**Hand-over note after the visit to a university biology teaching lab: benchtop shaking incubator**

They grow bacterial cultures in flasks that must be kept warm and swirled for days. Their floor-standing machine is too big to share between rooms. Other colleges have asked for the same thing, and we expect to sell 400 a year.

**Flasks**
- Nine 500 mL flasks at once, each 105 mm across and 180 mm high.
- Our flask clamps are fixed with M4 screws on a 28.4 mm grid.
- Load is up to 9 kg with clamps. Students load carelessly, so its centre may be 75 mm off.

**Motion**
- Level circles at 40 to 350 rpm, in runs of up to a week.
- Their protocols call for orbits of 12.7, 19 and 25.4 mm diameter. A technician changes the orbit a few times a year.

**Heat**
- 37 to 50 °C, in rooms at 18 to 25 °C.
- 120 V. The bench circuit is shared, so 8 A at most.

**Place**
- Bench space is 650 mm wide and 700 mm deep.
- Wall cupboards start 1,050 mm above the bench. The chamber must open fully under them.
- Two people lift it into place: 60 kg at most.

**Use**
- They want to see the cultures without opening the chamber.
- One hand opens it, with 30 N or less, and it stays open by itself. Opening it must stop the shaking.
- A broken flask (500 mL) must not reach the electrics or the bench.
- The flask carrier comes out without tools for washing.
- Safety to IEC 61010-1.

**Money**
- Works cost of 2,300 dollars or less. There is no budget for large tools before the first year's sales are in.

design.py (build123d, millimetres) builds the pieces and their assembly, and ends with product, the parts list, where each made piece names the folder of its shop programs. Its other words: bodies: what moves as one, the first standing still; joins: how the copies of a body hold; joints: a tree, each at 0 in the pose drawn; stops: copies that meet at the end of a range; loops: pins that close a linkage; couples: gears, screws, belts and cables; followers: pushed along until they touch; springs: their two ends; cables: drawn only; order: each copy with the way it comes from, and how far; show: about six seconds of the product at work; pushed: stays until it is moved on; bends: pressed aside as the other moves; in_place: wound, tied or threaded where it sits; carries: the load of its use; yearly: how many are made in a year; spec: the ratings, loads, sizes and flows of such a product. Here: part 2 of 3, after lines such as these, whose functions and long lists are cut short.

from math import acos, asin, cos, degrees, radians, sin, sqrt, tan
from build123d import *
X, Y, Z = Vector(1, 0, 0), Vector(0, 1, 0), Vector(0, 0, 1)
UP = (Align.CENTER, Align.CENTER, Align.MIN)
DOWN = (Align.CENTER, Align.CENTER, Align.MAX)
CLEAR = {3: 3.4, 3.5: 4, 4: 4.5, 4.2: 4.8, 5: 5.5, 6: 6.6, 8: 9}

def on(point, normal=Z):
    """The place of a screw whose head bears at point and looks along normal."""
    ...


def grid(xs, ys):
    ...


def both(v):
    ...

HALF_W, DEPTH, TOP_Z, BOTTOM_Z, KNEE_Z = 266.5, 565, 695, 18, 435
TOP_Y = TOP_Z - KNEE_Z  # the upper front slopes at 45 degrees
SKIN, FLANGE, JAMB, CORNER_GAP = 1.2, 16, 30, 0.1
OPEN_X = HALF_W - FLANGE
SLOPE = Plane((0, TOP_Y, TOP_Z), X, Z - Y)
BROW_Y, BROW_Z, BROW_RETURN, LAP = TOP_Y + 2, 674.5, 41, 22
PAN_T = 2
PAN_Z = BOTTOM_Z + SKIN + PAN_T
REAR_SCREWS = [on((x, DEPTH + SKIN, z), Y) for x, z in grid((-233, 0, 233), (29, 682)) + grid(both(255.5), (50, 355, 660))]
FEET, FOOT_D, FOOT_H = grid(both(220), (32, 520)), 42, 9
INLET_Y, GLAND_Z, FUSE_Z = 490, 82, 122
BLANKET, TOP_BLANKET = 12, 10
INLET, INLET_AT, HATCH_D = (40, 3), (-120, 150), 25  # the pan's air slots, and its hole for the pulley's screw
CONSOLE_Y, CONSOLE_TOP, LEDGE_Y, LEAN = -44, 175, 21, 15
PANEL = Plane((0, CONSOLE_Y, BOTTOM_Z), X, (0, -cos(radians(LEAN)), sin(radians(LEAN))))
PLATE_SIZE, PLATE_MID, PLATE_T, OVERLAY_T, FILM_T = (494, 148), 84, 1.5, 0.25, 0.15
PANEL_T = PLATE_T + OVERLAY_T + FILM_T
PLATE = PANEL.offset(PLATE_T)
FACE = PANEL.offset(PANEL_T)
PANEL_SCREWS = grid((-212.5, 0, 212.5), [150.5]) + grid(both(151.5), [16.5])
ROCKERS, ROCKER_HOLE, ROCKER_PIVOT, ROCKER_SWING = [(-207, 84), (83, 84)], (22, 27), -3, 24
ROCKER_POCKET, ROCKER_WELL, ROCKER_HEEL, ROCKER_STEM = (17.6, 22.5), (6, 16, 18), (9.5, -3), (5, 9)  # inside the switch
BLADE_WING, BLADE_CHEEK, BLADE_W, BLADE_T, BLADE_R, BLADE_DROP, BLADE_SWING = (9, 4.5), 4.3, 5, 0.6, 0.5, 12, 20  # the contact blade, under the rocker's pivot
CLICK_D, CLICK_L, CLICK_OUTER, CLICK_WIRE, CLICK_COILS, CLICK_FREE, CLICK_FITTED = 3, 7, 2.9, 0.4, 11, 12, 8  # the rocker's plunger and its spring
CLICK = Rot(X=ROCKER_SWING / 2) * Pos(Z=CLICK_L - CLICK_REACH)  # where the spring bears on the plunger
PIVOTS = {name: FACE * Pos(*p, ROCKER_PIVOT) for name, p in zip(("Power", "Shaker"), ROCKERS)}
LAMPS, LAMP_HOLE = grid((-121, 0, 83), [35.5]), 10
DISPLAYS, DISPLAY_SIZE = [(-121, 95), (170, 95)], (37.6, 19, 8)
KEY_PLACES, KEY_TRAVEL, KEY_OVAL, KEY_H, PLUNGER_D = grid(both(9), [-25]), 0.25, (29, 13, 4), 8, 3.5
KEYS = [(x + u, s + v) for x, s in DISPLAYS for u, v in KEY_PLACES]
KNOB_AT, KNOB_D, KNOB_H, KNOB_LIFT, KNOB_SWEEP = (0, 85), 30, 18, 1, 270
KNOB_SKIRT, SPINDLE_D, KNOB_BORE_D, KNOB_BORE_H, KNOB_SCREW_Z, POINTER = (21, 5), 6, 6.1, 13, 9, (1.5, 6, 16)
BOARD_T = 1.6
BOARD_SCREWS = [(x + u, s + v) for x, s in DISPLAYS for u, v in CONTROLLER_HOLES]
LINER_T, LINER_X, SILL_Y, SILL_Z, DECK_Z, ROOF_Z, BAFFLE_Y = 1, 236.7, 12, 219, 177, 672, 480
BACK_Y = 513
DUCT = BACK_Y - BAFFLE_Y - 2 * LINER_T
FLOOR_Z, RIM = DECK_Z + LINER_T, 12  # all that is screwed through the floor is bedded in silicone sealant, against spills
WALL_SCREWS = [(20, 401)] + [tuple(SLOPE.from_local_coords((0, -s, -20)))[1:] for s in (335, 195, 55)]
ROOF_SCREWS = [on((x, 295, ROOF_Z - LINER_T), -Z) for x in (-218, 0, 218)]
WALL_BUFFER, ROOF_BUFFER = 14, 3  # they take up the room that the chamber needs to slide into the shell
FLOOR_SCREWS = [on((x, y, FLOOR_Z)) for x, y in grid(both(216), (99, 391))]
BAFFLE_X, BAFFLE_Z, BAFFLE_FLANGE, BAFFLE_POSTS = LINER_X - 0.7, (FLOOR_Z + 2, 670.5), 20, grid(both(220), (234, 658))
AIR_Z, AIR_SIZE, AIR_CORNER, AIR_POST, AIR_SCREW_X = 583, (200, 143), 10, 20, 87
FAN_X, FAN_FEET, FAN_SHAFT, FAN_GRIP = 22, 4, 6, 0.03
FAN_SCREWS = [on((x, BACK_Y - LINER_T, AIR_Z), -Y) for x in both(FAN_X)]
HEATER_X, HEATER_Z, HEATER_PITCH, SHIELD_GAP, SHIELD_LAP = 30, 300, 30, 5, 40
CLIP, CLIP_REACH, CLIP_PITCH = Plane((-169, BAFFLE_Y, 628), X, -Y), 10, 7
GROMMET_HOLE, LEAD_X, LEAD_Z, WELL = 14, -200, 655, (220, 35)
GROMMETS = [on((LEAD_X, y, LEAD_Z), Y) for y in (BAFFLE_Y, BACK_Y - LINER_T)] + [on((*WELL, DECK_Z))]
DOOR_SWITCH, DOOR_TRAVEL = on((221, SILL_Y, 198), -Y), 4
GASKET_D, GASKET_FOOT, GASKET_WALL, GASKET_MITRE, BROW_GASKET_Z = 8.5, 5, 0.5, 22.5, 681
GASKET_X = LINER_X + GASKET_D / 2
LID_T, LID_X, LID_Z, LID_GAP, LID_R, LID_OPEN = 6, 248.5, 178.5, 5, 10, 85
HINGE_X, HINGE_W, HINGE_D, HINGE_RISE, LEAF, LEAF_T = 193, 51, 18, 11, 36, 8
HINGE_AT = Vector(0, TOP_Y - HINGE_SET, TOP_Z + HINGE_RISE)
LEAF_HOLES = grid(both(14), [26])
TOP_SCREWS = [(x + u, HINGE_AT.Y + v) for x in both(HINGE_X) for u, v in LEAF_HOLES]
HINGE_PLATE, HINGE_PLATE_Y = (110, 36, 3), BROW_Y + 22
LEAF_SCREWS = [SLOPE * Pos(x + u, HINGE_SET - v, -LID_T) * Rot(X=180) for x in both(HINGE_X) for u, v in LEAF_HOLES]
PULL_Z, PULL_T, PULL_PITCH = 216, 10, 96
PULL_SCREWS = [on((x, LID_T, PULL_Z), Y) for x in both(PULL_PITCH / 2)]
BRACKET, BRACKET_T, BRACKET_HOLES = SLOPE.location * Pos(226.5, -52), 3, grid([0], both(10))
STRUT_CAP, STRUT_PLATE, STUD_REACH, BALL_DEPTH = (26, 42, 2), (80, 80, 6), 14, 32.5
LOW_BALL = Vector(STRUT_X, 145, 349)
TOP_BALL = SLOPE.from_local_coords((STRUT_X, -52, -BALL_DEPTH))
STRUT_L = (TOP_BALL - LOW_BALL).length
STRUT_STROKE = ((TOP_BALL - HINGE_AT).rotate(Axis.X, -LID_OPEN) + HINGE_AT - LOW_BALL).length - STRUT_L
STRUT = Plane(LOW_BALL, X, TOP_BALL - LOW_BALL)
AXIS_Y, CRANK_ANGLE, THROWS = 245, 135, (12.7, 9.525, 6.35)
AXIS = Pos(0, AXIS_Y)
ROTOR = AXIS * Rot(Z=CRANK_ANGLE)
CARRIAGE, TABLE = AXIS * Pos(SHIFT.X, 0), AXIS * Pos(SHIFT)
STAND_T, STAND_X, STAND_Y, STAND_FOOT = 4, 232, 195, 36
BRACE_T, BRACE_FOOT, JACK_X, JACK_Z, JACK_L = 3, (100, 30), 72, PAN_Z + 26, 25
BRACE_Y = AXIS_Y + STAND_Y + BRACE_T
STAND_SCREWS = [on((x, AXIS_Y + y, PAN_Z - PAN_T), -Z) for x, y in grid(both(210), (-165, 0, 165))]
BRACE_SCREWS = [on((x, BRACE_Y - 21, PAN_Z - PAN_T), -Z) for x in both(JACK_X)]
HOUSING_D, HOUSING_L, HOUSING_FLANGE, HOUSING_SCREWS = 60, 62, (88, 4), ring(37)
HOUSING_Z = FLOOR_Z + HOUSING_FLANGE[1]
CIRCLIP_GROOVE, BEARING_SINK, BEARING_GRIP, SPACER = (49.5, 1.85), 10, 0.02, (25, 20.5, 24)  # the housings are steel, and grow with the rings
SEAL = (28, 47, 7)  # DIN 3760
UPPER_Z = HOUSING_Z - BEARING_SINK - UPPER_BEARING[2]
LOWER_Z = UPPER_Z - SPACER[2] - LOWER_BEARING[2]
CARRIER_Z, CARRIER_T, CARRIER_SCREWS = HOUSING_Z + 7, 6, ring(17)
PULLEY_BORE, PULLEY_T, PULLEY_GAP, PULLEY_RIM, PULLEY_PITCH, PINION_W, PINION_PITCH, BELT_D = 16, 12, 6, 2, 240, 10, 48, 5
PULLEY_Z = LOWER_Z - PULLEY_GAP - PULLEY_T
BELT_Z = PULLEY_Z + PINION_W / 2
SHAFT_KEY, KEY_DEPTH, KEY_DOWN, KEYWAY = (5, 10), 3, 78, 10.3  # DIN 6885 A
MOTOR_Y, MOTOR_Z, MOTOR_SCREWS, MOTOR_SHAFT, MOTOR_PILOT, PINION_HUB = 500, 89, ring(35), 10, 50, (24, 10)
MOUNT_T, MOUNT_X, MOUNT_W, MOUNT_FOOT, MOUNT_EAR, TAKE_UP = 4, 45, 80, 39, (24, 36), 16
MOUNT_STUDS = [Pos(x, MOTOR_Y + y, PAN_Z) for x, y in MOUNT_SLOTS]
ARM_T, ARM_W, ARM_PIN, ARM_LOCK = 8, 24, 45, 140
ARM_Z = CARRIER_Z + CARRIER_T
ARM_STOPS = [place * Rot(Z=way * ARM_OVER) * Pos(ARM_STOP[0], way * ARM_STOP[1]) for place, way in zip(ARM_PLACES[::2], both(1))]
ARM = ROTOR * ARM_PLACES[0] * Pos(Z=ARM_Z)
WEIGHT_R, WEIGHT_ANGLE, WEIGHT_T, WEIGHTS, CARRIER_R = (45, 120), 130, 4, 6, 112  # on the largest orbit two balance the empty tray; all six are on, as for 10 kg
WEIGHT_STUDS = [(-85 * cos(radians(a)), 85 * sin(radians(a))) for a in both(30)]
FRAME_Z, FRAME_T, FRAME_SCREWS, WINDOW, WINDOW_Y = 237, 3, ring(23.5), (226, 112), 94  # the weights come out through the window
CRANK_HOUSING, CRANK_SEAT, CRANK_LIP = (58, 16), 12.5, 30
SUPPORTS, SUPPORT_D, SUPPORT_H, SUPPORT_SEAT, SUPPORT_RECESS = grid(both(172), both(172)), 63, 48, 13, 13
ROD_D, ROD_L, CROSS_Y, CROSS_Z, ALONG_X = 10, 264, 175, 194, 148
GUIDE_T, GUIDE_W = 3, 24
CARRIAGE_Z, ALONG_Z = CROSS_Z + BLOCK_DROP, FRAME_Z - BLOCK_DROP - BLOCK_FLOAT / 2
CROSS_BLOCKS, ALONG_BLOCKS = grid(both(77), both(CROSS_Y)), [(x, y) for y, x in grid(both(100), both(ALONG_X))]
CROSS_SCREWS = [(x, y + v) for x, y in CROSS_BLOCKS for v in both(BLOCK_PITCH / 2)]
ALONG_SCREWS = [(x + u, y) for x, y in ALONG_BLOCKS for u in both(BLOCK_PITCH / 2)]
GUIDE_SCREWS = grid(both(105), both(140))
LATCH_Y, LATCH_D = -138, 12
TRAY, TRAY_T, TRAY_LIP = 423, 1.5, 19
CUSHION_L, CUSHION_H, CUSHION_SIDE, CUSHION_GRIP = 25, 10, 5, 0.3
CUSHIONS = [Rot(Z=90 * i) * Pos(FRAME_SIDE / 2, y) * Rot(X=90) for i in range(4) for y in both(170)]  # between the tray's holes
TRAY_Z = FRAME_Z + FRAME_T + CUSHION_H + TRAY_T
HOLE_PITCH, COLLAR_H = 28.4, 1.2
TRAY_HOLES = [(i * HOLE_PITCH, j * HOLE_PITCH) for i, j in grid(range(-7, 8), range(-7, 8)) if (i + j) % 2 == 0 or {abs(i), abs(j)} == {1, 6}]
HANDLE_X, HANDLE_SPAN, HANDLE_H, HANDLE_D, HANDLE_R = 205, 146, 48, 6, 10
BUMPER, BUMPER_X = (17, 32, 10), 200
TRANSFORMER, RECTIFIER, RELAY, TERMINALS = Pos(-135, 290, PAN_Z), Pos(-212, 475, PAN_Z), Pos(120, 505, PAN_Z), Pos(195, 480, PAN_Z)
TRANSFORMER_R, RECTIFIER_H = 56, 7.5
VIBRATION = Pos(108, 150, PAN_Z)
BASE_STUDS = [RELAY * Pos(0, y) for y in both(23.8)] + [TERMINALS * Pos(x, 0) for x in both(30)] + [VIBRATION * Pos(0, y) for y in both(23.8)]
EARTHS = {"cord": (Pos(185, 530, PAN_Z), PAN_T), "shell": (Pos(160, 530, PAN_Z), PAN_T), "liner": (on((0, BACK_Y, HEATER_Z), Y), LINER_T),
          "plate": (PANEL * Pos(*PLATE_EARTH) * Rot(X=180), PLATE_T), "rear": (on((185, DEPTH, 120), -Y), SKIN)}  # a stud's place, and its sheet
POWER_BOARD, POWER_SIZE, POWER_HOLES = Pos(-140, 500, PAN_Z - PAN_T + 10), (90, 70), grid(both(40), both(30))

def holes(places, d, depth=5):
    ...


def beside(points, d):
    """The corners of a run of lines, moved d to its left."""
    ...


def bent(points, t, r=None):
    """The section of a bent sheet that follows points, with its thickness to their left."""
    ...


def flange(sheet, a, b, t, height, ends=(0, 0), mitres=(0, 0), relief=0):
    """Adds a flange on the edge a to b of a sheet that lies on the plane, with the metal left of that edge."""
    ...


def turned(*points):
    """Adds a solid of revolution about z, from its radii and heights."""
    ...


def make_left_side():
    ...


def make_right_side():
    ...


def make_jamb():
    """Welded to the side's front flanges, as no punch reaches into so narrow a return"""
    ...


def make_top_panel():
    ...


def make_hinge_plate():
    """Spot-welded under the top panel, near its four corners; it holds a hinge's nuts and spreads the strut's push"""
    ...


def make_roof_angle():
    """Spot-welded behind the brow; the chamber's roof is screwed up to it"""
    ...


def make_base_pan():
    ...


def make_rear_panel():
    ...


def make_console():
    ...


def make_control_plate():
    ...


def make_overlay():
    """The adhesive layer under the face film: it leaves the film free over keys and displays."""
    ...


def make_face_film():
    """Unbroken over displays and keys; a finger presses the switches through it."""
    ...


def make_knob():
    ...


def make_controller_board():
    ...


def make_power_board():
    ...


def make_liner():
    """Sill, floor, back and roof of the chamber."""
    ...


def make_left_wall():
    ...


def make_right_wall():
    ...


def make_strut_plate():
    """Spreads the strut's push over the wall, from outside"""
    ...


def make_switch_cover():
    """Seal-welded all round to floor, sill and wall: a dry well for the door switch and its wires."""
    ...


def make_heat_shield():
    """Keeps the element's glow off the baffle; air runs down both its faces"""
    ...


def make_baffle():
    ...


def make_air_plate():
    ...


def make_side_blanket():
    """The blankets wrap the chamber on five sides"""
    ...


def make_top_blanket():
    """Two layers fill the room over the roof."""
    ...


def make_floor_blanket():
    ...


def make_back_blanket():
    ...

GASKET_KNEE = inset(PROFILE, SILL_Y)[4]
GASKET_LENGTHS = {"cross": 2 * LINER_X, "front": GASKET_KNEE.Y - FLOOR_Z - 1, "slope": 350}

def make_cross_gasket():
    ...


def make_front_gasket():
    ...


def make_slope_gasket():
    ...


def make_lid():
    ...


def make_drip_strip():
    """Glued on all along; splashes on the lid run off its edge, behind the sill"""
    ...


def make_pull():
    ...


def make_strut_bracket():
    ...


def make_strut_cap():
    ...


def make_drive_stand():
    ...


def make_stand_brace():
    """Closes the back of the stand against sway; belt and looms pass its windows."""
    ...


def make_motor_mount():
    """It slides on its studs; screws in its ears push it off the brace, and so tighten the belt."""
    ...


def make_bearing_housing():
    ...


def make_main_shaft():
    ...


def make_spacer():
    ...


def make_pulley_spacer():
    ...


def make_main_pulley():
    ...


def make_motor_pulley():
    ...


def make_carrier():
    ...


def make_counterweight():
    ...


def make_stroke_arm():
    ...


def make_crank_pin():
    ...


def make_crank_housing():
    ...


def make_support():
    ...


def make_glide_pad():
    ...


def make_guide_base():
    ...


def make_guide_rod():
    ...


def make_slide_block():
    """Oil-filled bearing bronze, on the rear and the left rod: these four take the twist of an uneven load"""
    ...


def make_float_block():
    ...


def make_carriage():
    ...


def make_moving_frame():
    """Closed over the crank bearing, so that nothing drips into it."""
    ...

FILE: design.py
def make_cushion():
    """Sits over the frame's edge, 40 Shore A. The tray lies on its top, and its crest presses on the tray's lip."""
    crest, top, heel = CUSHION_SIDE + CUSHION_GRIP, FRAME_T + CUSHION_H, -2.5
    with BuildPart() as cushion:
        with BuildSketch():
            Polygon((0, 0), (-8, 0), (-8, heel), (crest - 1, heel), (crest, FRAME_T / 2), (crest - 2.5, top), (-10, top), (-10, FRAME_T), (0, FRAME_T), align=None)
        extrude(amount=CUSHION_L / 2, both=True)
    return cushion.part


def make_access_panel():
    sheet, half, end = Plane((0, -WINDOW_Y, SKIN), X, -Z), WINDOW[0] / 2 - 0.5 - 2 * SKIN, WINDOW[1] / 2 - 0.5
    with BuildPart() as panel:
        with BuildSketch(sheet):
            RectangleRounded(2 * half, WINDOW[1] + 22, 4)
        extrude(amount=SKIN)
        flange(sheet, (half, -end), (half, end), SKIN, 7)
        flange(sheet, (-half, end), (-half, -end), SKIN, 7)
        with BuildSketch(), Locations((0, LATCH_Y)):
            Circle(LATCH_D / 2)
            Rectangle(23, 3.6)
        extrude(amount=SKIN, mode=Mode.SUBTRACT)
    return panel.part


def make_tray():
    sheet, half = Plane((0, 0, 0), X, -Z), TRAY / 2 - 2 * TRAY_T
    corners = [(-half, -half), (half, -half), (half, half), (-half, half)]
    with BuildPart() as tray:
        with BuildSketch(sheet):
            Rectangle(2 * half, 2 * half)
        extrude(amount=TRAY_T)
        for a, b in zip(corners, corners[1:] + corners[:1]):
            flange(sheet, a, b, TRAY_T, TRAY_LIP)
        with Locations(*TRAY_HOLES):  # tapped collars M4 for flask clamps
            Cylinder((4 + TRAY_T) / 2, TRAY_T + COLLAR_H, align=DOWN)
        holes(TRAY_HOLES, 4)
    return tray.part


def make_tray_handle():
    half = HANDLE_SPAN / 2
    with BuildPart() as handle:
        with BuildLine(Plane.YZ):
            FilletPolyline((-half, 0), (-half, HANDLE_H), (half, HANDLE_H), (half, 0), radius=HANDLE_R)
        with BuildSketch(), Locations((0, -half)):
            Circle(HANDLE_D / 2)
        sweep()
    return handle.part


def make_tray_bumper():
    with BuildPart() as bumper:
        Box(*BUMPER, align=UP)
    return bumper.part


# Bought parts
HEADS = {"pan": {3: (5.6, 2.4), 4: (8, 3.1), 3.5: (6.6, 2.9), 4.2: (8, 3.5)}, "button": {5: (9.5, 2.75), 6: (10.5, 3.3)}, "cap": {6: (10, 6)}, "sunk": {5: (11.2, 3.1), 8: (17.9, 4.95)}}


def make_screw(kind, d, length):
    head, high = HEADS[kind][d]
    r = head / 2
    top = {"pan": [(r, 0), (r, 0.45 * high), (0.6 * r, high), (0, high)], "button": [(r, 0), (r, 0.15 * high), (0.85 * r, 0.5 * high), (0.4 * r, high), (0, high)],
           "cap": [(r, 0), (r, high), (0, high)], "sunk": [(r, 0), (0, 0)]}[kind]
    with BuildPart() as screw:
        turned((0, -length), (d / 2, -length), (d / 2, -high if kind == "sunk" else 0), *top)
        with BuildSketch(Plane.XY.offset(top[-1][1])):
            if kind == "pan":
                Rectangle(0.9 * d, 0.2 * d)
                Rectangle(0.2 * d, 0.9 * d)
            else:
                RegularPolygon((0.42 if kind == "cap" else 0.32) * d, 6, major_radius=False)
        extrude(amount=-high / 2, mode=Mode.SUBTRACT)
    return screw.part


def make_ring(outside, bore, high):
    with BuildPart() as body:
        Cylinder(outside / 2, high, align=UP)
        if bore:
            Hole(bore / 2)
    return body.part


def make_stud(d, length):
    with BuildPart() as stud:
        Cylinder(d / 2, length, align=DOWN)
    return stud.part


def make_nut(d, flats, high, collar=0):
    with BuildPart() as nut:
        with BuildSketch():
            RegularPolygon(flats / 2, 6, major_radius=False)
        extrude(amount=high)
        Cylinder(0.46 * flats, high + collar, align=UP)
        Hole(d / 2)
    return nut.part


def make_clinch_nut():
    with BuildPart() as nut:
        turned((2.5, -0.9), (3.2, -0.9), (3.2, 0), (4.35, 0), (4.35, 2), (2.5, 2))
    return nut.part


def make_weld_bush():
    with BuildPart() as bush:
        turned((0, 0), (8, 0), (8, 1.5), (4, 1.5), (4, DUCT), (2, DUCT), (2, DUCT - 12), (0, DUCT - 12))
    return bush.part


def make_wing_nut():
    with BuildPart() as nut:
        Cone(5, 4, 6.5, align=UP)
        with BuildSketch(Plane.XZ):
            Polygon((-4, 2), (4, 2), (12.5, 11.5), (8.5, 13), (3, 6.5), (-3, 6.5), (-8.5, 13), (-12.5, 11.5), align=None)
        extrude(amount=1, both=True)
        Hole(2.5)
    return nut.part


def make_foot():
    with BuildPart() as foot:
        Cylinder(FOOT_D / 2, FOOT_H, align=UP)
        fillet(foot.edges().filter_by(GeomType.CIRCLE), 2.5)
        add(make_nut(1, 14, FOOT_H + 4))
        Cylinder(5, 40, align=UP)
    return foot.part


def make_grommet():
    r = GROMMET_HOLE / 2
    with BuildPart() as grommet:
        turned((r - 2, -1.5), (r + 1.5, -1.5), (r + 1.5, 0), (r, 0), (r, LINER_T), (r + 1.5, LINER_T), (r + 1.5, LINER_T + 1.5), (r - 2, LINER_T + 1.5))
    return grommet.part


def make_hole_plug():
    r = HATCH_D / 2 - 0.1
    with BuildPart() as plug:
        turned((0, -1.5), (r + 2, -1.5), (r + 2, 0), (r, 0), (r, PAN_T), (r + 0.5, PAN_T), (r - 0.2, 8), (r - 1.2, 8), (r - 1.2, 0), (0, 0))
    return plug.part


def make_sealant():
    """One bead round the chamber's mouth: on the console's ledge, up both jambs and under the brow."""
    run = [(TOP_Y, TOP_Z), (0, KNEE_Z), (0, CONSOLE_TOP)]
    rim = LINER_X + RIM
    with BuildPart() as bead:
        with BuildSketch(Plane.YZ):
            Polygon((SILL_Y - 3, CONSOLE_TOP), (LEDGE_Y, CONSOLE_TOP), (LEDGE_Y, DECK_Z), (SILL_Y, DECK_Z), (SILL_Y, FLOOR_Z + 1), align=None)
            with Locations((BROW_Y, ROOF_Z)):
                Rectangle(6, BROW_Z - ROOF_Z, align=Align.MIN)
        extrude(amount=OPEN_X, both=True)
        for x in -OPEN_X, rim:
            with BuildSketch(Plane.YZ.offset(x)):
                Polygon(*beside(run, SILL_Y), *beside(run, SILL_Y + 3)[::-1], align=None)
                with Locations((BROW_Y, ROOF_Z)):
                    Rectangle(20, 20, align=Align.MIN, mode=Mode.SUBTRACT)
            extrude(amount=OPEN_X - rim, dir=X)
        with Locations(*[(x, BROW_Y, ROOF_Z) for x in both((LINER_X + OPEN_X) / 2)]):
            Box(OPEN_X - LINER_X, 1.5, 6, align=(Align.CENTER, Align.MAX, Align.MIN))
    return bead.part


def make_shaft_seal():
    shaft, bore, high = SEAL
    with BuildPart() as seal:  # its lip is drawn 0.2 into the shaft
        turned((bore / 2, 0), (bore / 2 + 0.05, high), (shaft / 2 + 0.5, high), (shaft / 2 + 0.5, 3), (shaft / 2 - 0.2, 2), (shaft / 2 + 1, 1), (shaft / 2 + 2.5, 1), (shaft / 2 + 2.5, high - 2), (bore / 2 - 2, high - 2), (bore / 2 - 2, 0))
    return seal.part


def make_circlip():
    with BuildPart() as clip:
        add(make_ring(CIRCLIP_GROOVE[0], 41, 1.75))
        with Locations((22, 0)):
            Box(10, 12, 5, mode=Mode.SUBTRACT)
    return clip.part


def make_shaft_key():
    with BuildPart() as key:
        with BuildSketch(Plane.YZ):
            SlotOverall(SHAFT_KEY[1], SHAFT_KEY[0], rotation=90)
        extrude(amount=SHAFT_KEY[0])
    return key.part


def make_belt():
    big, small, span = PULLEY_PITCH / 2, PINION_PITCH / 2, MOTOR_Y - AXIS_Y
    out = acos((big - small) / span)
    a, b = Vector(sin(out), cos(out)) * big, Vector(sin(out), cos(out)) * small + Y * span
    with BuildPart() as belt:
        with BuildLine() as path:
            Line(a, b)
            ThreePointArc(b, (0, span + small), (-b.X, b.Y))
            Line((-b.X, b.Y), (-a.X, a.Y))
            ThreePointArc((-a.X, a.Y), (0, -big), a)
        with BuildSketch(Plane(a, z_dir=b - a)):
            Circle(BELT_D / 2)
        sweep(path=path.wire())
    return belt.part


def tabs(places, z):
    """Adds spade terminals that hang from the height z."""
    with Locations(*[(x, y, z) for x, y in places]):
        Box(4.8, 0.8, 7, align=DOWN)


def make_motor():
    with BuildPart() as motor:
        Box(MOUNT_W, MOUNT_W, 62, align=DOWN)
        chamfer(motor.edges().filter_by(Axis.Z), 8)
        with Locations((0, -MOUNT_W / 2 - 3, -35)):
            Box(24, 6, 8)
        Cylinder(MOTOR_PILOT / 2, 2, align=UP)
        Hole(MOTOR_SHAFT / 2 + 0.03, 30)
        holes(MOTOR_SCREWS, 5, 11)
    return motor.part


def make_spindle(d, below, above, flat):
    with BuildPart() as spindle:
        with Locations((0, 0, -below)):
            Cylinder(d / 2, below + above, align=UP)
        with Locations((0, d / 2, above)):
            Box(d, 1, flat, align=DOWN, mode=Mode.SUBTRACT)
    return spindle.part


def make_fan_motor():
    """Two feet hold it off the warm wall."""
    with BuildPart() as motor:
        with Locations((0, 0, -FAN_FEET)):
            Box(60, 60, 32, align=DOWN)
        with Locations(*grid(both(FAN_X), [0])):
            Cylinder(5, FAN_FEET, align=DOWN)
        with Locations((0, -33, -26)):
            Box(24, 6, 8)
        Hole(FAN_SHAFT / 2 + 0.03)
        holes(grid(both(FAN_X), [0]), 4, 9)
    return motor.part


def make_cooling_fan():
    with BuildPart() as fan:
        with PolarLocations(18, 5):
            Box(28, 14, 0.8, rotation=(25, 0, 0))
        Cylinder(8, 8)
        Hole((FAN_SHAFT - FAN_GRIP) / 2)
    return fan.part


def make_impeller():
    with BuildPart() as wheel:
        Cylinder(58, 0.8, align=UP)
        Cylinder(7, 12, align=UP)
        with PolarLocations(50, 16):
            Box(16, 0.8, 20, align=UP)
        add(Pos(Z=19.2) * make_ring(116, 92, 0.8))
        add(make_spindle(FAN_SHAFT - FAN_GRIP, 0, 12, 12), mode=Mode.SUBTRACT)
    return wheel.part


def make_heater():
    """A tubular element in four passes, 1.4 W a cm2, whose two ends go back through the liner."""
    half = [(HEATER_X, 0, -16)] + [(x, (i // 2) * HEATER_PITCH, 16) for i, x in enumerate((HEATER_X, 180, 180, HEATER_X, HEATER_X, 180, 180))]
    with BuildPart() as heater:
        with BuildLine():
            FilletPolyline(*half, *[(-x, y, z) for x, y, z in half[::-1]], radius=12)
        with BuildSketch(Plane(half[0])):
            Circle(4)
        sweep()
        with Locations(*grid(both(HEATER_X), [0])):
            Cylinder(9, 3, align=UP)
            Cylinder(6, 11, align=DOWN)
            Cylinder(2, 28, align=DOWN)
    return heater.part


def make_clip():
    with BuildPart() as clip:
        with BuildSketch(Plane.XZ):
            with Locations((0, 3.8), (-CLIP_PITCH, 3.8)):
                Circle(3.8)
            Rectangle(CLIP_REACH + 5, 1.6, align=Align.MIN)
            with Locations((0, 3.8), (-CLIP_PITCH, 3.8)):
                Circle(3, mode=Mode.SUBTRACT)
        extrude(amount=6, both=True)
        holes([(CLIP_REACH, 0)], CLEAR[3.5])
    return clip.part


def make_rocker_body():
    """The pocket's floor stops the rocker's heels. Below it the blade rocks on a rib with two ears, between the ledges of its contact and its rest."""
    w, h = ROCKER_HOLE
    well_w, _, well_depth = ROCKER_WELL
    rib = ROCKER_PIVOT - BLADE_DROP
    floor = ROCKER_PIVOT + Vector(ROCKER_HEEL).rotate(Axis.Z, -ROCKER_SWING / 2).Y
    ledge = rib + Vector(BLADE_WING).rotate(Axis.Z, -BLADE_SWING / 2).Y
    with BuildPart() as body:
        Box(w + 5, h + 4, 2.5, align=UP)
        chamfer(body.edges().group_by(Axis.Z)[-1], 1.5)
        Box(w - 0.2, h - 0.2, 20, align=DOWN)
        with Locations((0, 0, -PANEL_T)):
            Box(8, h + 1, 3, align=DOWN)
        with Locations((0, 0, floor)):
            Box(*ROCKER_POCKET, 20, align=UP, mode=Mode.SUBTRACT)
        Box(well_w, ROCKER_POCKET[1], -ledge, align=DOWN, mode=Mode.SUBTRACT)
        Box(*ROCKER_WELL, align=DOWN, mode=Mode.SUBTRACT)
        with BuildSketch(Plane.YZ), Locations((0, (rib - well_depth) / 2)):
            SlotCenterToCenter(rib + well_depth, 2 * BLADE_R, rotation=90)
        extrude(amount=well_w / 2, both=True)  # rib and contact are the inner ends of two brass tabs, all drawn as one with the case
        with Locations(*[(x, 0, rib) for x in both(well_w / 2)]):
            Box(2, 2 * BLADE_R, 3)
        holes([on((0, 0, ROCKER_PIVOT), X)], 3.1, 10)
        tabs(grid(both(5), both(6)), -20)
    return body.part


def make_rocker():
    with BuildPart() as rocker:
        with BuildSketch(Plane.YZ.rotated((ROCKER_SWING / 2, 0, 0))):
            with BuildLine():
                Polyline((-8.5, 8.5), *grid(both(ROCKER_HEEL[0]), ROCKER_HEEL[1:]), (8.5, 8.5))
                ThreePointArc((8.5, 8.5), (0, 7.2), (-8.5, 8.5))
            make_face()
        extrude(amount=8.6, both=True)
        Cylinder(1.5, 19.8, rotation=(0, 90, 0))
        with Locations(Rot(X=ROCKER_SWING / 2)):
            Cylinder(ROCKER_STEM[0] / 2, ROCKER_STEM[1], align=DOWN)
        with Locations(CLICK * Pos(Z=CLICK_FITTED)):
            Cylinder(CLICK_D / 2 + 0.05, CLICK_FITTED + CLICK_L, align=DOWN, mode=Mode.SUBTRACT)
    return rocker.part


def make_rocker_plunger():
    with BuildPart() as plunger:
        Cylinder(CLICK_D / 2, CLICK_L - CLICK_D / 2, align=DOWN)
        with Locations((0, 0, CLICK_D / 2 - CLICK_L)):
            Sphere(CLICK_D / 2)
    return plunger.part


def make_contact_blade():
    """A cradle that tips onto its contact once the plunger is over its ridge. Should it stick, the rocker's stem pushes its cheek."""
    lean = radians(BLADE_SWING / 2)
    ridge = BLADE_R / cos(lean)
    half = [(BLADE_CHEEK, ridge - BLADE_CHEEK * tan(lean)), (BLADE_CHEEK, BLADE_WING[1]), BLADE_WING]
    with BuildPart() as blade:
        with BuildSketch(Plane.YZ.rotated((-BLADE_SWING / 2, 0, 0))):
            add(bent([*[(-y, z) for y, z in half[::-1]], (0, ridge), *half], BLADE_T, BLADE_R))
        extrude(amount=BLADE_W / 2, both=True)
        with Locations(*grid(both(ROCKER_WELL[0] / 2), [0])):
            Box(2.2, 1.5, 3, rotation=(-BLADE_SWING / 2, 0, 0), mode=Mode.SUBTRACT)
    return blade.part


def make_lamp():
    r, grip = LAMP_HOLE / 2, PANEL_T
    with BuildPart() as lamp:
        turned((0, -25), (r - 0.1, -25), (r - 0.1, -grip - 3), (r + 0.4, -grip), (r - 0.1, -grip), (r - 0.1, 0), (6, 0), (6, 1.5), (4.5, 2.5), (3.5, 2), (2.5, 3.5), (0, 4))
        tabs(grid([0], both(2.5)), -25)
    return lamp.part


def make_display():
    with BuildPart() as display:
        Box(*DISPLAY_SIZE, align=UP)
        with BuildSketch(Plane.XY.offset(DISPLAY_SIZE[2])), GridLocations(12.7, 0, 3, 1):
            with GridLocations(0, 6.4, 1, 3):
                Rectangle(5.4, 1.1)
            with GridLocations(7, 6.4, 2, 2):
                Rectangle(1.1, 5)
        extrude(amount=-0.2, mode=Mode.SUBTRACT)
    return display.part


def make_key_body():
    with BuildPart() as body:
        Box(6, 6, 3.5, align=UP)
        with Locations((0, 0, 3.5)):
            Hole(1.8, 2.5)
    return body.part


def make_thermostat():
    with BuildPart() as body:
        Box(36, 44, 30, align=DOWN)
        Cylinder(5, 7, align=UP)
        Hole(SPINDLE_D / 2 + 0.03, 20)
        tabs(grid(both(10), [-12]), -30)
    return body.part


def make_door_switch():
    with BuildPart() as body:
        turned((0, -15), (7.4, -15), (7.4, -4), (8, -LINER_T), (7.4, -LINER_T), (7.4, 0), (10, 0), (10, 1.2), (9, 2), (4.6, 2), (4.6, -13), (0, -13))
        tabs(grid(both(4), [0]), -15)
    return body.part


def make_door_plunger():
    with BuildPart() as plunger:
        with Locations((0, 0, SILL_Y - LID_T)):
            Cylinder(4.5, 16, align=DOWN)
        fillet(plunger.edges().sort_by(Axis.Z)[-1], 3)
    return plunger.part


def make_fuse_holder():
    with BuildPart() as holder:
        turned((0, -28), (5, -28), (5, -12), (6, -12), (6, 0), (8, 0), (8, 3), (6.5, 3), (6.5, 22), (0, 22))
        tabs(grid([0], both(3)), -28)
    return holder.part


def make_gland():
    with BuildPart() as gland:
        add(make_nut(8, 19, 3.5))
        turned((4, -8), (8, -8), (8, 0), (7.6, 0), (7.6, 5.5), (10.6, 5.5), (10.6, 20), (7.6, 25), (4, 25))
    return gland.part


def make_plug():
    """NEMA 5-15P"""
    with BuildPart() as plug:
        Box(26, 36, 24, align=UP)
        fillet(plug.edges().filter_by(Axis.Y), 5)
        with Locations(*[(x, 26, 16) for x in both(6.35)]):
            Box(1.5, 16, 6.3)
        with Locations((0, 28, 4.1)):
            Cylinder(2.4, 21, rotation=(90, 0, 0))
    return plug.part


def make_transformer():
    with BuildPart() as core:
        Cylinder(TRANSFORMER_R, 48, align=UP)
        fillet(core.edges().filter_by(GeomType.CIRCLE), 8)
        Hole(3, 14)
    return core.part


def make_rectifier():
    with BuildPart() as bridge:
        Box(28.5, 28.5, RECTIFIER_H, align=UP)
        Hole(2.5)
        tabs(grid(both(9), both(9)), RECTIFIER_H + 7)
    return bridge.part


def make_relay():
    with BuildPart() as relay:
        Box(45, 58, 3, align=UP)
        Box(45, 36, 23, align=UP)
        with Locations(*[(x, y, 23) for x, y in grid(both(14), both(12))]):
            Cylinder(4, 3, align=UP)
        holes(grid([0], both(23.8)), CLEAR[4])
    return relay.part


def make_terminal_block():
    with BuildPart() as block:
        Box(70, 22, 3, align=UP)
        Box(48, 22, 12, align=UP)
        with Locations((0, 0, 12)), GridLocations(12, 11, 4, 2):
            Cylinder(3, 3, align=UP)
        holes(grid(both(30), [0]), CLEAR[4])
    return block.part


def make_vibration_switch():
    with BuildPart() as switch:
        Box(36, 58, 3, align=UP)
        Box(36, 36, 20, align=UP)
        with Locations(*[(x, y, 20) for x, y in grid(both(10), both(10))]):
            Cylinder(3, 3, align=UP)
        holes(grid([0], both(23.8)), CLEAR[4])
    return switch.part


def hinge_leaf(knuckles, others):
    """A leaf along +y under the barrel, with knuckles from x to x."""
    with BuildPart() as leaf:
        with BuildSketch(Plane.XY.offset(-HINGE_RISE)) as outline:
            with BuildLine():
                Polyline((-HINGE_W / 2, LEAF - 7), (-HINGE_W / 2, 5), (HINGE_W / 2, 5), (HINGE_W / 2, LEAF - 7))
                ThreePointArc((HINGE_W / 2, LEAF - 7), (0, LEAF), (-HINGE_W / 2, LEAF - 7))
            make_face()
            fillet(outline.vertices().group_by(Axis.Y)[-1], 8)
        extrude(amount=LEAF_T, dir=Z)
        with Locations(*[(x, LEAF, LEAF_T - HINGE_RISE) for x in both(7)]):
            Box(0.8, 2 * LEAF, 1, mode=Mode.SUBTRACT)
        for spans, d, mode in (others, HINGE_D + 0.8, Mode.SUBTRACT), (knuckles, HINGE_D, Mode.ADD):
            for a, b in spans:
                with Locations(Plane.YZ.offset(a)):
                    Cylinder(d / 2, b - a, align=UP, mode=mode)
    return leaf.part


def make_fixed_leaf():
    with BuildPart() as leaf:
        add(hinge_leaf([(-HINGE_W / 2, -7.2), (7.2, HINGE_W / 2)], [(-7.2, 7.2)]))
        Cylinder(4, HINGE_W + 5, rotation=(0, 90, 0))
        with Locations(*[Plane.YZ.offset(x) for u in (15, 18.5, 22) for x in both(u)]):
            add(make_ring(HINGE_D, HINGE_D - 1.2, 0.8), mode=Mode.SUBTRACT)
        holes(LEAF_HOLES, CLEAR[5], 12)
    return leaf.part


def make_lid_leaf():
    with BuildPart() as leaf:
        add(hinge_leaf([(-7, 7)], [(-HINGE_W / 2, -7), (7, HINGE_W / 2)]))
        holes([on((0, 0, 0), X)], 8, 8)
        holes([(x, y, -HINGE_RISE) for x, y in LEAF_HOLES], 5, 6.5)
    return leaf.part


def ball_socket(z, way):
    with Locations((0, 0, z)):
        Cylinder(8, 13, rotation=(0, 90, 0))
        Sphere(5.05, mode=Mode.SUBTRACT)
    holes([on((way * 5, 0, z), X)], 9, 5)


def make_strut_rod():
    stop = 34 + STRUT_STROKE
    with BuildPart() as rod:
        turned((0, 6), (6, 6), (6, 21), (4, 21), (4, stop), (8.95, stop), (8.95, stop + 8), (0, stop + 8))
        ball_socket(0, 1)
    return rod.part


def make_strut_tube():
    top = STRUT_L - 13
    with BuildPart() as tube:
        turned((4.05, 28), (11, 28), (11, top - 2), (9, top), (6, top), (6, STRUT_L - 6), (0, STRUT_L - 6), (0, top - 6), (9, top - 6), (9, 34), (4.05, 34))
        ball_socket(STRUT_L, -1)
    return tube.part


def make_ball_stud():
    """DIN 71803, 10 mm ball, M6"""
    with BuildPart() as stud:
        add(make_nut(1, 10, 5))
        turned((0, -10), (3, -10), (3, STUD_REACH), (0, STUD_REACH))
        with Locations((0, 0, STUD_REACH)):
            Sphere(5)
    return stud.part


def make_latch_bush():
    r = LATCH_D / 2
    with BuildPart() as bush:
        turned((3.05, -2.8), (r + 2, -2.8), (r + 2, 0), (r - 0.15, 0), (r - 0.15, SKIN), (r + 0.4, SKIN), (r - 0.15, SKIN + 0.8), (3.05, SKIN + 0.8))
        with Locations(*grid(both(r), [0])):  # its lugs lie in the panel's keyhole
            Box(4, 3.4, SKIN, align=UP)
    return bush.part


def make_latch_wing():
    """The cam is double-ended, so that shaking can't turn it."""
    with BuildPart() as wing:
        with Locations((0, 0, SKIN + 1)):
            Box(22, 3, 6, align=UP)
            Cylinder(3, FRAME_T + SKIN + 1, align=DOWN)
        with BuildSketch(Plane.XY.offset(-FRAME_T)):
            SlotOverall(42, 10, rotation=90)
        extrude(amount=-2.5)
    return wing.part

if __name__ == "__main__":
    m3x6, m4x8, tapper, block_screw = make_screw("pan", 3, 6), make_screw("pan", 4, 8), make_screw("pan", 3.5, 9.5), make_screw("pan", 4.2, 16)
    m4x10, m5x12, m6x14 = make_screw("pan", 4, 10), make_screw("button", 5, 12), make_screw("cap", 6, 14)
    side_blanket, cross_gasket, front_gasket, slope_gasket = make_side_blanket(), make_cross_gasket(), make_front_gasket(), make_slope_gasket()
    rod, block, float_block, rocker_body, rocker, lamp = make_guide_rod(), make_slide_block(), make_float_block(), make_rocker_body(), make_rocker(), make_lamp()
    click_spring, click_plunger, blade = make_ring(CLICK_OUTER, CLICK_OUTER - 2 * CLICK_WIRE, CLICK_FITTED), make_rocker_plunger(), make_contact_blade()
    thin_m12, m4_nut, m4_stud, stud = make_nut(12, 18, 6), make_nut(4, 7, 3.2, 1.8), make_ring(4, 0, 12), make_ball_stud()
    walls = [on((way * LINER_X, y, z), X * -way) for way in both(1) for y, z in WALL_SCREWS]
    back = Plane.XZ.offset(LINER_T - BACK_Y)
    fan, heater, air = Plane.XZ.offset(-BACK_Y) * Pos(0, AIR_Z), back * Pos(0, HEATER_Z), Plane.XZ.offset(AIR_POST - LINER_T - BAFFLE_Y) * Pos(0, AIR_Z)
    board, knob = PLATE.offset(-DISPLAY_SIZE[2]), FACE * Pos(*KNOB_AT) * Rot(Z=-45)
    motor, pinion = Pos(0, MOTOR_Y, MOTOR_Z), Pos(0, MOTOR_Y, PULLEY_Z)
    frame_top, latch = TABLE * Pos(Z=FRAME_Z + FRAME_T), TABLE * Pos(0, LATCH_Y, FRAME_Z + FRAME_T)
    cross_blocks = [CARRIAGE * Pos(x, y, CARRIAGE_Z) for x, y in CROSS_BLOCKS]
    along_blocks = [TABLE * Pos(x, y, FRAME_Z) * Rot(Z=90) for x, y in ALONG_BLOCKS]
    cross_screws, along_screws = [CARRIAGE * Pos(x, y, CARRIAGE_Z + GUIDE_T) for x, y in CROSS_SCREWS], [frame_top * Pos(*p) for p in ALONG_SCREWS]
    crank_bearing = TABLE * Pos(Z=FRAME_Z - CRANK_SEAT)
    gland, fuse = on((HALF_W, INLET_Y, GLAND_Z), X), on((HALF_W, INLET_Y, FUSE_Z), X)
    assembly = Compound(children=[
        Pos() * make_base_pan(),  # Base pan-1
        Pos() * make_left_side(),  # Left side-1
        Pos() * make_right_side(),  # Right side-1
        *[Plane.YZ.offset(x) * make_jamb() for x in (-OPEN_X - SKIN, OPEN_X)],  # Jamb
        Pos() * make_top_panel(),  # Top panel-1
        Pos() * make_roof_angle(),  # Roof angle-1
        Pos() * make_console(),  # Console-1
        Pos() * make_rear_panel(),  # Rear panel-1
        *[place * tapper for place in REAR_SCREWS],  # Rear screw
        *[Pos(x, y, PAN_Z) * make_nut(10, 17, 8) for x, y in FEET],  # Weld nut
        *[Pos(x, y) * make_foot() for x, y in FEET],  # Foot
        *[on((x, y, PAN_Z - PAN_T), -Z) * make_nut(10, 16, 5) for x, y in FEET],  # Foot nut
        *[Pos(x, HINGE_AT.Y, TOP_Z - SKIN) * make_hinge_plate() for x in both(HINGE_X)],  # Hinge plate
        *[on((x, y, TOP_Z - SKIN - HINGE_PLATE[2]), -Z) * make_clinch_nut() for x, y in TOP_SCREWS],  # Hinge nut
        *[place * Pos(Z=-(LINER_T + OPEN_X - LINER_X + WALL_BUFFER) / 2) * make_ring(10, 4, WALL_BUFFER) for place in walls],  # Wall buffer
        *[place * make_screw("pan", 3.5, 19) for place in walls],  # Wall screw
        *[place * Pos(Z=-LINER_T - (BROW_Z - ROOF_Z + ROOF_BUFFER) / 2) * make_ring(10, 4, ROOF_BUFFER) for place in ROOF_SCREWS],  # Roof buffer
        *[place * tapper for place in ROOF_SCREWS],  # Roof screw
        Pos() * make_sealant(),  # Sealant-1
        *[Plane.YZ.offset(x) * side_blanket for x in (-LINER_X - LINER_T - BLANKET, LINER_X + LINER_T)],  # Side blanket
        *[Pos(0, BROW_Y + BROW_RETURN + 1, TOP_Z - SKIN - i * TOP_BLANKET) * make_top_blanket() for i in range(2)],  # Top blanket
        AXIS * Pos(Z=DECK_Z - STAND_T) * make_floor_blanket(),  # Floor blanket-1
        Pos(0, BACK_Y) * make_back_blanket(),  # Back blanket-1
        gland * make_gland(),  # Cord gland-1
        gland * Pos(Z=-SKIN) * Rot(X=180) * make_nut(16, 22, 5),  # Gland nut-1
        fuse * make_fuse_holder(),  # Fuse holder-1
        fuse * Pos(Z=-SKIN) * Rot(X=180) * thin_m12,  # Fuse nut-1
        Pos(295, 610) * make_plug(),  # Plug-1
        TRANSFORMER * make_transformer(),  # Transformer-1
        TRANSFORMER * Pos(Z=-PAN_T) * Rot(X=180) * make_screw("button", 6, 12),  # Transformer screw, thread lock-1
        AXIS * Pos(Z=PAN_Z - PAN_T) * make_hole_plug(),  # Hole plug-1
        RECTIFIER * make_rectifier(),  # Rectifier-1
        RELAY * make_relay(),  # Relay-1
        TERMINALS * make_terminal_block(),  # Terminal block-1
        VIBRATION * make_vibration_switch(),  # Vibration switch-1
        *[place * Pos(Z=-PAN_T) * m4_stud for place in BASE_STUDS],  # Base stud
        *[place * Pos(Z=-PAN_T) * make_ring(4, 0, 16) for place in MOUNT_STUDS + [RECTIFIER]],  # Long stud
        *[place * Pos(Z=3) * m4_nut for place in BASE_STUDS],  # Base nut
        RECTIFIER * Pos(Z=RECTIFIER_H) * m4_nut,  # Base nut-7
        *[place * Pos(Z=-t) * m4_stud for place, t in EARTHS.values()],  # Earth stud
        *[place * make_ring(9, 4.3, 0.8) for place, t in EARTHS.values()],  # Earth lug
        *[place * Pos(Z=0.8) * m4_nut for place, t in EARTHS.values()],  # Earth nut
        POWER_BOARD * make_power_board(),  # Power board-1
        *[POWER_BOARD * Pos(x, y, -10) * make_ring(4.2, 3, 10) for x, y in POWER_HOLES],  # Power post
        *[POWER_BOARD * Pos(x, y, BOARD_T) * m3x6 for x, y in POWER_HOLES],  # Power screw, thread lock

        PLATE * make_control_plate(),  # Control plate-1
        PLATE * make_overlay(),  # Overlay-1
        PLATE * Pos(Z=OVERLAY_T) * make_face_film(),  # Face film-1
        *[FACE * Pos(*p) * tapper for p in PANEL_SCREWS],  # Panel screw
        FACE * Pos(*ROCKERS[0]) * rocker_body,  # Power switch-1
        PIVOTS["Power"] * rocker,  # Power rocker-1
        PIVOTS["Power"] * CLICK * click_spring,  # Power spring-1
        PIVOTS["Power"] * CLICK * click_plunger,  # Power plunger-1
        PIVOTS["Power"] * Pos(Z=-BLADE_DROP) * blade,  # Power contact blade-1
        FACE * Pos(*ROCKERS[1]) * rocker_body,  # Shaker switch-1
        PIVOTS["Shaker"] * rocker,  # Shaker rocker-1
        PIVOTS["Shaker"] * CLICK * click_spring,  # Shaker spring-1
        PIVOTS["Shaker"] * CLICK * click_plunger,  # Shaker plunger-1
        PIVOTS["Shaker"] * Pos(Z=-BLADE_DROP) * blade,  # Shaker contact blade-1
        FACE * Pos(*LAMPS[0]) * lamp,  # Heat lamp-1
        FACE * Pos(*LAMPS[1]) * lamp,  # Limit lamp-1
        FACE * Pos(*LAMPS[2]) * lamp,  # Shaker lamp-1
        PANEL * Pos(*KNOB_AT) * make_thermostat(),  # Thermostat-1
        knob * Rot(Z=90) * make_spindle(SPINDLE_D, 20, KNOB_LIFT + KNOB_BORE_H - 0.5, 7),  # Thermostat spindle-1
        PLATE * Pos(*KNOB_AT) * make_nut(10, 16, 5),  # Thermostat nut-1
        knob * Pos(Z=KNOB_LIFT) * make_knob(),  # Knob-1
        knob * on((0.5 - SPINDLE_D / 2 - 8, 0, KNOB_LIFT + KNOB_SCREW_Z), -X) * make_stud(4, 8),  # Knob screw-1
        *[board * Pos(x, s, -BOARD_T) * make_controller_board() for x, s in DISPLAYS],  # Controller board
        *[board * Pos(*p) * make_display() for p in DISPLAYS],  # Display
        *[board * Pos(*p) * make_key_body() for p in KEYS],  # Key switch
        *[board * Pos(*p, 1 + KEY_TRAVEL) * make_ring(PLUNGER_D, 0, KEY_H - 1 - KEY_TRAVEL) for p in KEYS],  # Key plunger
        *[PLATE * Pos(*p) * Rot(X=180) * make_ring(4.2, 3, DISPLAY_SIZE[2]) for p in BOARD_SCREWS],  # Board post
        *[board * Pos(*p, -BOARD_T) * Rot(X=180) * m3x6 for p in BOARD_SCREWS],  # Board screw, thread lock

        Pos() * make_liner(),  # Liner-1
        Pos() * make_left_wall(),  # Left wall-1
        Pos() * make_right_wall(),  # Right wall-1
        Plane.YZ.offset(LINER_X + LINER_T) * Pos(LOW_BALL.Y, LOW_BALL.Z) * make_strut_plate(),  # Strut plate-1
        Pos() * make_switch_cover(),  # Switch cover-1
        DOOR_SWITCH * make_door_switch(),  # Door switch-1
        DOOR_SWITCH * make_door_plunger(),  # Door plunger-1
        *[place * m4x8 for place in FLOOR_SCREWS],  # Floor screw, thread lock
        *[place * make_grommet() for place in GROMMETS],  # Grommet
        fan * make_fan_motor(),  # Fan motor-1
        fan * make_spindle(FAN_SHAFT, 47, 20, 12),  # Fan shaft-1
        fan * Pos(Z=-43) * make_cooling_fan(),  # Cooling fan-1
        fan * Pos(Z=8) * make_impeller(),  # Impeller-1
        *[place * m4x8 for place in FAN_SCREWS],  # Fan screw, thread lock
        heater * make_heater(),  # Heater-1
        *[heater * Pos(x, 0, -LINER_T) * Rot(X=180) * thin_m12 for x in both(HEATER_X)],  # Heater nut
        Pos() * make_baffle(),  # Baffle-1
        Pos() * make_heat_shield(),  # Heat shield-1
        *[back * Pos(x, z) * make_weld_bush() for x, z in BAFFLE_POSTS],  # Baffle post
        *[on((x, BAFFLE_Y, z), -Y) * m4x8 for x, z in BAFFLE_POSTS],  # Baffle screw, thread lock
        air * make_air_plate(),  # Air plate-1
        *[air * Pos(x, 0, -AIR_POST) * make_ring(4.2, 3, AIR_POST) for x in both(AIR_SCREW_X)],  # Air post
        *[air * Pos(x, 0, LINER_T) * m3x6 for x in both(AIR_SCREW_X)],  # Air screw, thread lock
        CLIP * make_clip(),  # Sensor clip-1
        CLIP * Pos(CLIP_REACH, 0, 1.6) * tapper,  # Clip screw-1
        CLIP * Pos(-CLIP_PITCH, 10, 3.8) * Rot(X=90) * make_ring(6, 0, 20),  # Probe-1
        CLIP * Pos(0, 38, 3.8) * Rot(X=90) * make_ring(6, 0, 58),  # Thermostat bulb-1
        *[Plane((-LINER_X, y, z), Z, X) * cross_gasket for y, z in ((SILL_Y, FLOOR_Z + 1 + GASKET_D / 2), (BROW_Y, BROW_GASKET_Z))],  # Cross gasket
        *[Plane((x, SILL_Y, FLOOR_Z + 1), -X, Z) * front_gasket for x in both(GASKET_X)],  # Front gasket
        *[Plane(Vector(x, *tuple(GASKET_KNEE)[:2]) + SLOPE.y_dir * GASKET_LENGTHS["slope"], X, -SLOPE.y_dir) * slope_gasket for x in both(GASKET_X)],  # Slope gasket

        Pos() * make_lid(),  # Lid-1
        Pos() * make_drip_strip(),  # Drip strip-1
        Pos(0, 0, PULL_Z - PULL_T / 2) * Rot(Z=180) * make_pull(),  # Pull-1
        *[place * make_ring(9, 4.3, 0.8) for place in PULL_SCREWS],  # Pull washer
        *[place * Pos(Z=0.8) * make_screw("pan", 4, 16) for place in PULL_SCREWS],  # Pull screw, nylon patch
        *[Pos(HINGE_AT + X * x) * make_fixed_leaf() for x in both(HINGE_X)],  # Fixed leaf
        *[Pos(HINGE_AT + X * x) * Rot(45, 0, 180) * make_lid_leaf() for x in both(HINGE_X)],  # Lid leaf
        *[Pos(x, y, TOP_Z + LEAF_T) * make_screw("button", 5, 16) for x, y in TOP_SCREWS],  # Hinge screw, thread lock
        *[place * make_ring(10, 5.3, 1) for place in LEAF_SCREWS],  # Leaf washer
        *[place * Pos(Z=1) * m5x12 for place in LEAF_SCREWS],  # Leaf screw, nylon patch
        BRACKET * make_strut_bracket(),  # Strut bracket-1
        BRACKET * make_strut_cap(),  # Strut cap-1
        *[BRACKET * Pos(x, y, STRUT_CAP[2]) * make_screw("button", 5, 16) for x, y in BRACKET_HOLES],  # Bracket screw, nylon patch
        *[BRACKET * on((x, y, -LID_T - BRACKET_T), -Z) * make_clinch_nut() for x, y in BRACKET_HOLES],  # Bracket nut
        STRUT * make_strut_rod(),  # Strut rod-1
        STRUT * make_strut_tube(),  # Strut tube-1
        on(LOW_BALL + X * STUD_REACH, -X) * stud,  # Ball stud-1
        on(TOP_BALL - X * STUD_REACH, X) * stud,  # Ball stud-2
        on(TOP_BALL - X * (STUD_REACH + BRACKET_T), -X) * make_nut(6, 10, 5.2, 1.8),  # Stud nut-1

        AXIS * make_drive_stand(),  # Drive stand-1
        Pos() * make_stand_brace(),  # Stand brace-1
        *[place * m4x8 for place in STAND_SCREWS + BRACE_SCREWS],  # Stand screw, thread lock
        Pos(0, MOTOR_Y) * make_motor_mount(),  # Motor mount-1
        *[place * Pos(Z=MOUNT_T) * make_ring(9, 4.3, 0.8) for place in MOUNT_STUDS],  # Mount washer
        *[place * Pos(Z=MOUNT_T + 0.8) * m4_nut for place in MOUNT_STUDS],  # Mount nut
        *[on((x, BRACE_Y + JACK_L, JACK_Z), Y) * make_screw("button", 5, JACK_L) for x in both(JACK_X)],  # Jack screw, nylon patch
        motor * make_motor(),  # Motor-1
        motor * make_spindle(MOTOR_SHAFT, 28, 28, 24),  # Motor shaft-1
        *[motor * Pos(x, y, MOUNT_T) * m5x12 for x, y in MOTOR_SCREWS],  # Motor screw, thread lock
        pinion * make_motor_pulley(),  # Motor pulley-1
        pinion * on((0, MOTOR_SHAFT / 2 - 0.5 + 8, -PINION_HUB[1] / 2), Y) * make_stud(4, 8),  # Pulley set screw, thread lock-1
        AXIS * Pos(Z=BELT_Z) * make_belt(),  # Belt-1
        AXIS * Pos(Z=HOUSING_Z) * make_bearing_housing(),  # Bearing housing-1
        *[AXIS * Pos(x, y, HOUSING_Z) * m4x10 for x, y in HOUSING_SCREWS],  # Housing screw, thread lock
        AXIS * Pos(Z=UPPER_Z) * make_ring(47, 29.2, 14),  # Upper bearing outer-1
        AXIS * Pos(Z=UPPER_Z) * make_ring(28.6, 20, 14),  # Upper bearing inner-1
        AXIS * Pos(Z=LOWER_Z) * make_ring(42, 27.6, 12),  # Lower bearing outer-1
        AXIS * Pos(Z=LOWER_Z) * make_ring(27, 20, 12),  # Lower bearing inner-1
        AXIS * Pos(Z=HOUSING_Z - BEARING_SINK) * make_circlip(),  # Circlip-1
        AXIS * Pos(Z=HOUSING_Z - SEAL[2]) * make_shaft_seal(),  # Shaft seal-1
        ROTOR * Pos(Z=CARRIER_Z) * make_main_shaft(),  # Main shaft-1
        ROTOR * Pos(Z=UPPER_Z - SPACER[2]) * make_spacer(),  # Spacer-1
        ROTOR * Pos(PULLEY_BORE / 2 - KEY_DEPTH, 0, CARRIER_Z - KEY_DOWN) * make_shaft_key(),  # Shaft key-1
        ROTOR * Pos(Z=LOWER_Z - PULLEY_GAP) * make_pulley_spacer(),  # Pulley spacer-1
        ROTOR * Pos(Z=PULLEY_Z) * make_main_pulley(),  # Main pulley-1
        ROTOR * Pos(Z=PULLEY_Z - 2) * make_ring(22, 6.6, 2),  # Pulley washer-1
        ROTOR * on((0, 0, PULLEY_Z - 2), -Z) * m6x14,  # Pulley screw, thread lock-1
        ROTOR * Pos(Z=CARRIER_Z) * make_carrier(),  # Carrier-1
        *[ROTOR * Pos(x, y, ARM_Z) * make_screw("sunk", 5, 12) for x, y in CARRIER_SCREWS],  # Carrier screw, thread lock
        *[ROTOR * on((x, y, CARRIER_Z), -Z) * make_screw("button", 5, 40) for x, y in WEIGHT_STUDS],  # Weight stud, thread lock
        *[ROTOR * Pos(Z=ARM_Z + i * WEIGHT_T) * make_counterweight() for i in range(WEIGHTS)],  # Counterweight
        *[ROTOR * Pos(x, y, ARM_Z + WEIGHTS * WEIGHT_T) * make_ring(10, 5.3, 0.5) for x, y in WEIGHT_STUDS],  # Wave washer
        *[ROTOR * Pos(x, y, ARM_Z + WEIGHTS * WEIGHT_T + 0.5) * make_wing_nut() for x, y in WEIGHT_STUDS],  # Wing nut
        ARM * make_stroke_arm(),  # Stroke arm-1
        *[ARM * Pos(x, 0, ARM_T) * m6x14 for x in (0, ARM_LOCK)],  # Stroke bolt, nylon patch
        *[ROTOR * place * Pos(Z=ARM_Z) * m4x8 for place in ARM_STOPS],  # Stop screw, thread lock
        ARM * Pos(ARM_PIN, 0, ARM_T) * make_crank_pin(),  # Crank pin-1
        ARM * on((ARM_PIN, 0), -Z) * make_screw("sunk", 8, 16),  # Pin screw, thread lock-1
        crank_bearing * make_ring(35, 22, 11),  # Crank bearing outer-1
        crank_bearing * make_ring(21.4, 15, 11),  # Crank bearing inner-1
        *[AXIS * Pos(x, y, FLOOR_Z) * make_support() for x, y in SUPPORTS],  # Support
        *[AXIS * Pos(x, y, FLOOR_Z + SUPPORT_SEAT) * make_ring(12, 4.3, 1) for x, y in SUPPORTS],  # Support washer
        *[AXIS * Pos(x, y, FLOOR_Z + SUPPORT_SEAT + 1) * make_screw("pan", 4, 20) for x, y in SUPPORTS],  # Support screw, thread lock
        AXIS * Pos(Z=FLOOR_Z) * make_guide_base(),  # Guide base-1
        *[AXIS * Pos(x, y, FLOOR_Z + GUIDE_T) * m4x10 for x, y in GUIDE_SCREWS],  # Guide screw, thread lock
        *[AXIS * on((0, y, CROSS_Z), X) * rod for y in both(CROSS_Y)],  # Guide rod
        *[CARRIAGE * on((x, 0, ALONG_Z), Y) * rod for x in both(ALONG_X)],  # Guide rod
        *[AXIS * on((way * (ROD_L / 2 + GUIDE_T), y, CROSS_Z), X * way) * m5x12 for y, way in grid(both(CROSS_Y), both(1))],  # Rod screw, thread lock
        *[CARRIAGE * on((x, way * (ROD_L / 2 + GUIDE_T), ALONG_Z), Y * way) * m5x12 for x, way in grid(both(ALONG_X), both(1))],  # Rod screw, thread lock
        CARRIAGE * Pos(Z=CARRIAGE_Z) * make_carriage(),  # Carriage-1
        *[place * block for place in cross_blocks[2:] + along_blocks[:2]],  # Slide block
        *[place * float_block for place in cross_blocks[:2] + along_blocks[2:]],  # Float block
        *[place * m4x10 for place in cross_screws[4:] + along_screws[:4]],  # Slide screw, thread lock
        *[place * block_screw for place in cross_screws[:4] + along_screws[4:]],  # Block screw
        TABLE * Pos(Z=FRAME_Z) * make_moving_frame(),  # Moving frame-1
        TABLE * Pos(Z=FRAME_Z) * make_crank_housing(),  # Crank housing-1
        *[TABLE * Pos(x, y, FRAME_Z) * make_glide_pad() for x, y in SUPPORTS],  # Glide pad
        *[frame_top * Pos(*p) * m5x12 for p in FRAME_SCREWS + SUPPORTS],  # Frame screw, thread lock
        *[TABLE * Pos(Z=FRAME_Z) * place * make_cushion() for place in CUSHIONS],  # Cushion
        frame_top * make_access_panel(),  # Access panel-1
        latch * make_latch_bush(),  # Latch bush-1
        latch * make_latch_wing(),  # Latch wing-1
        TABLE * Pos(Z=TRAY_Z) * make_tray(),  # Tray-1
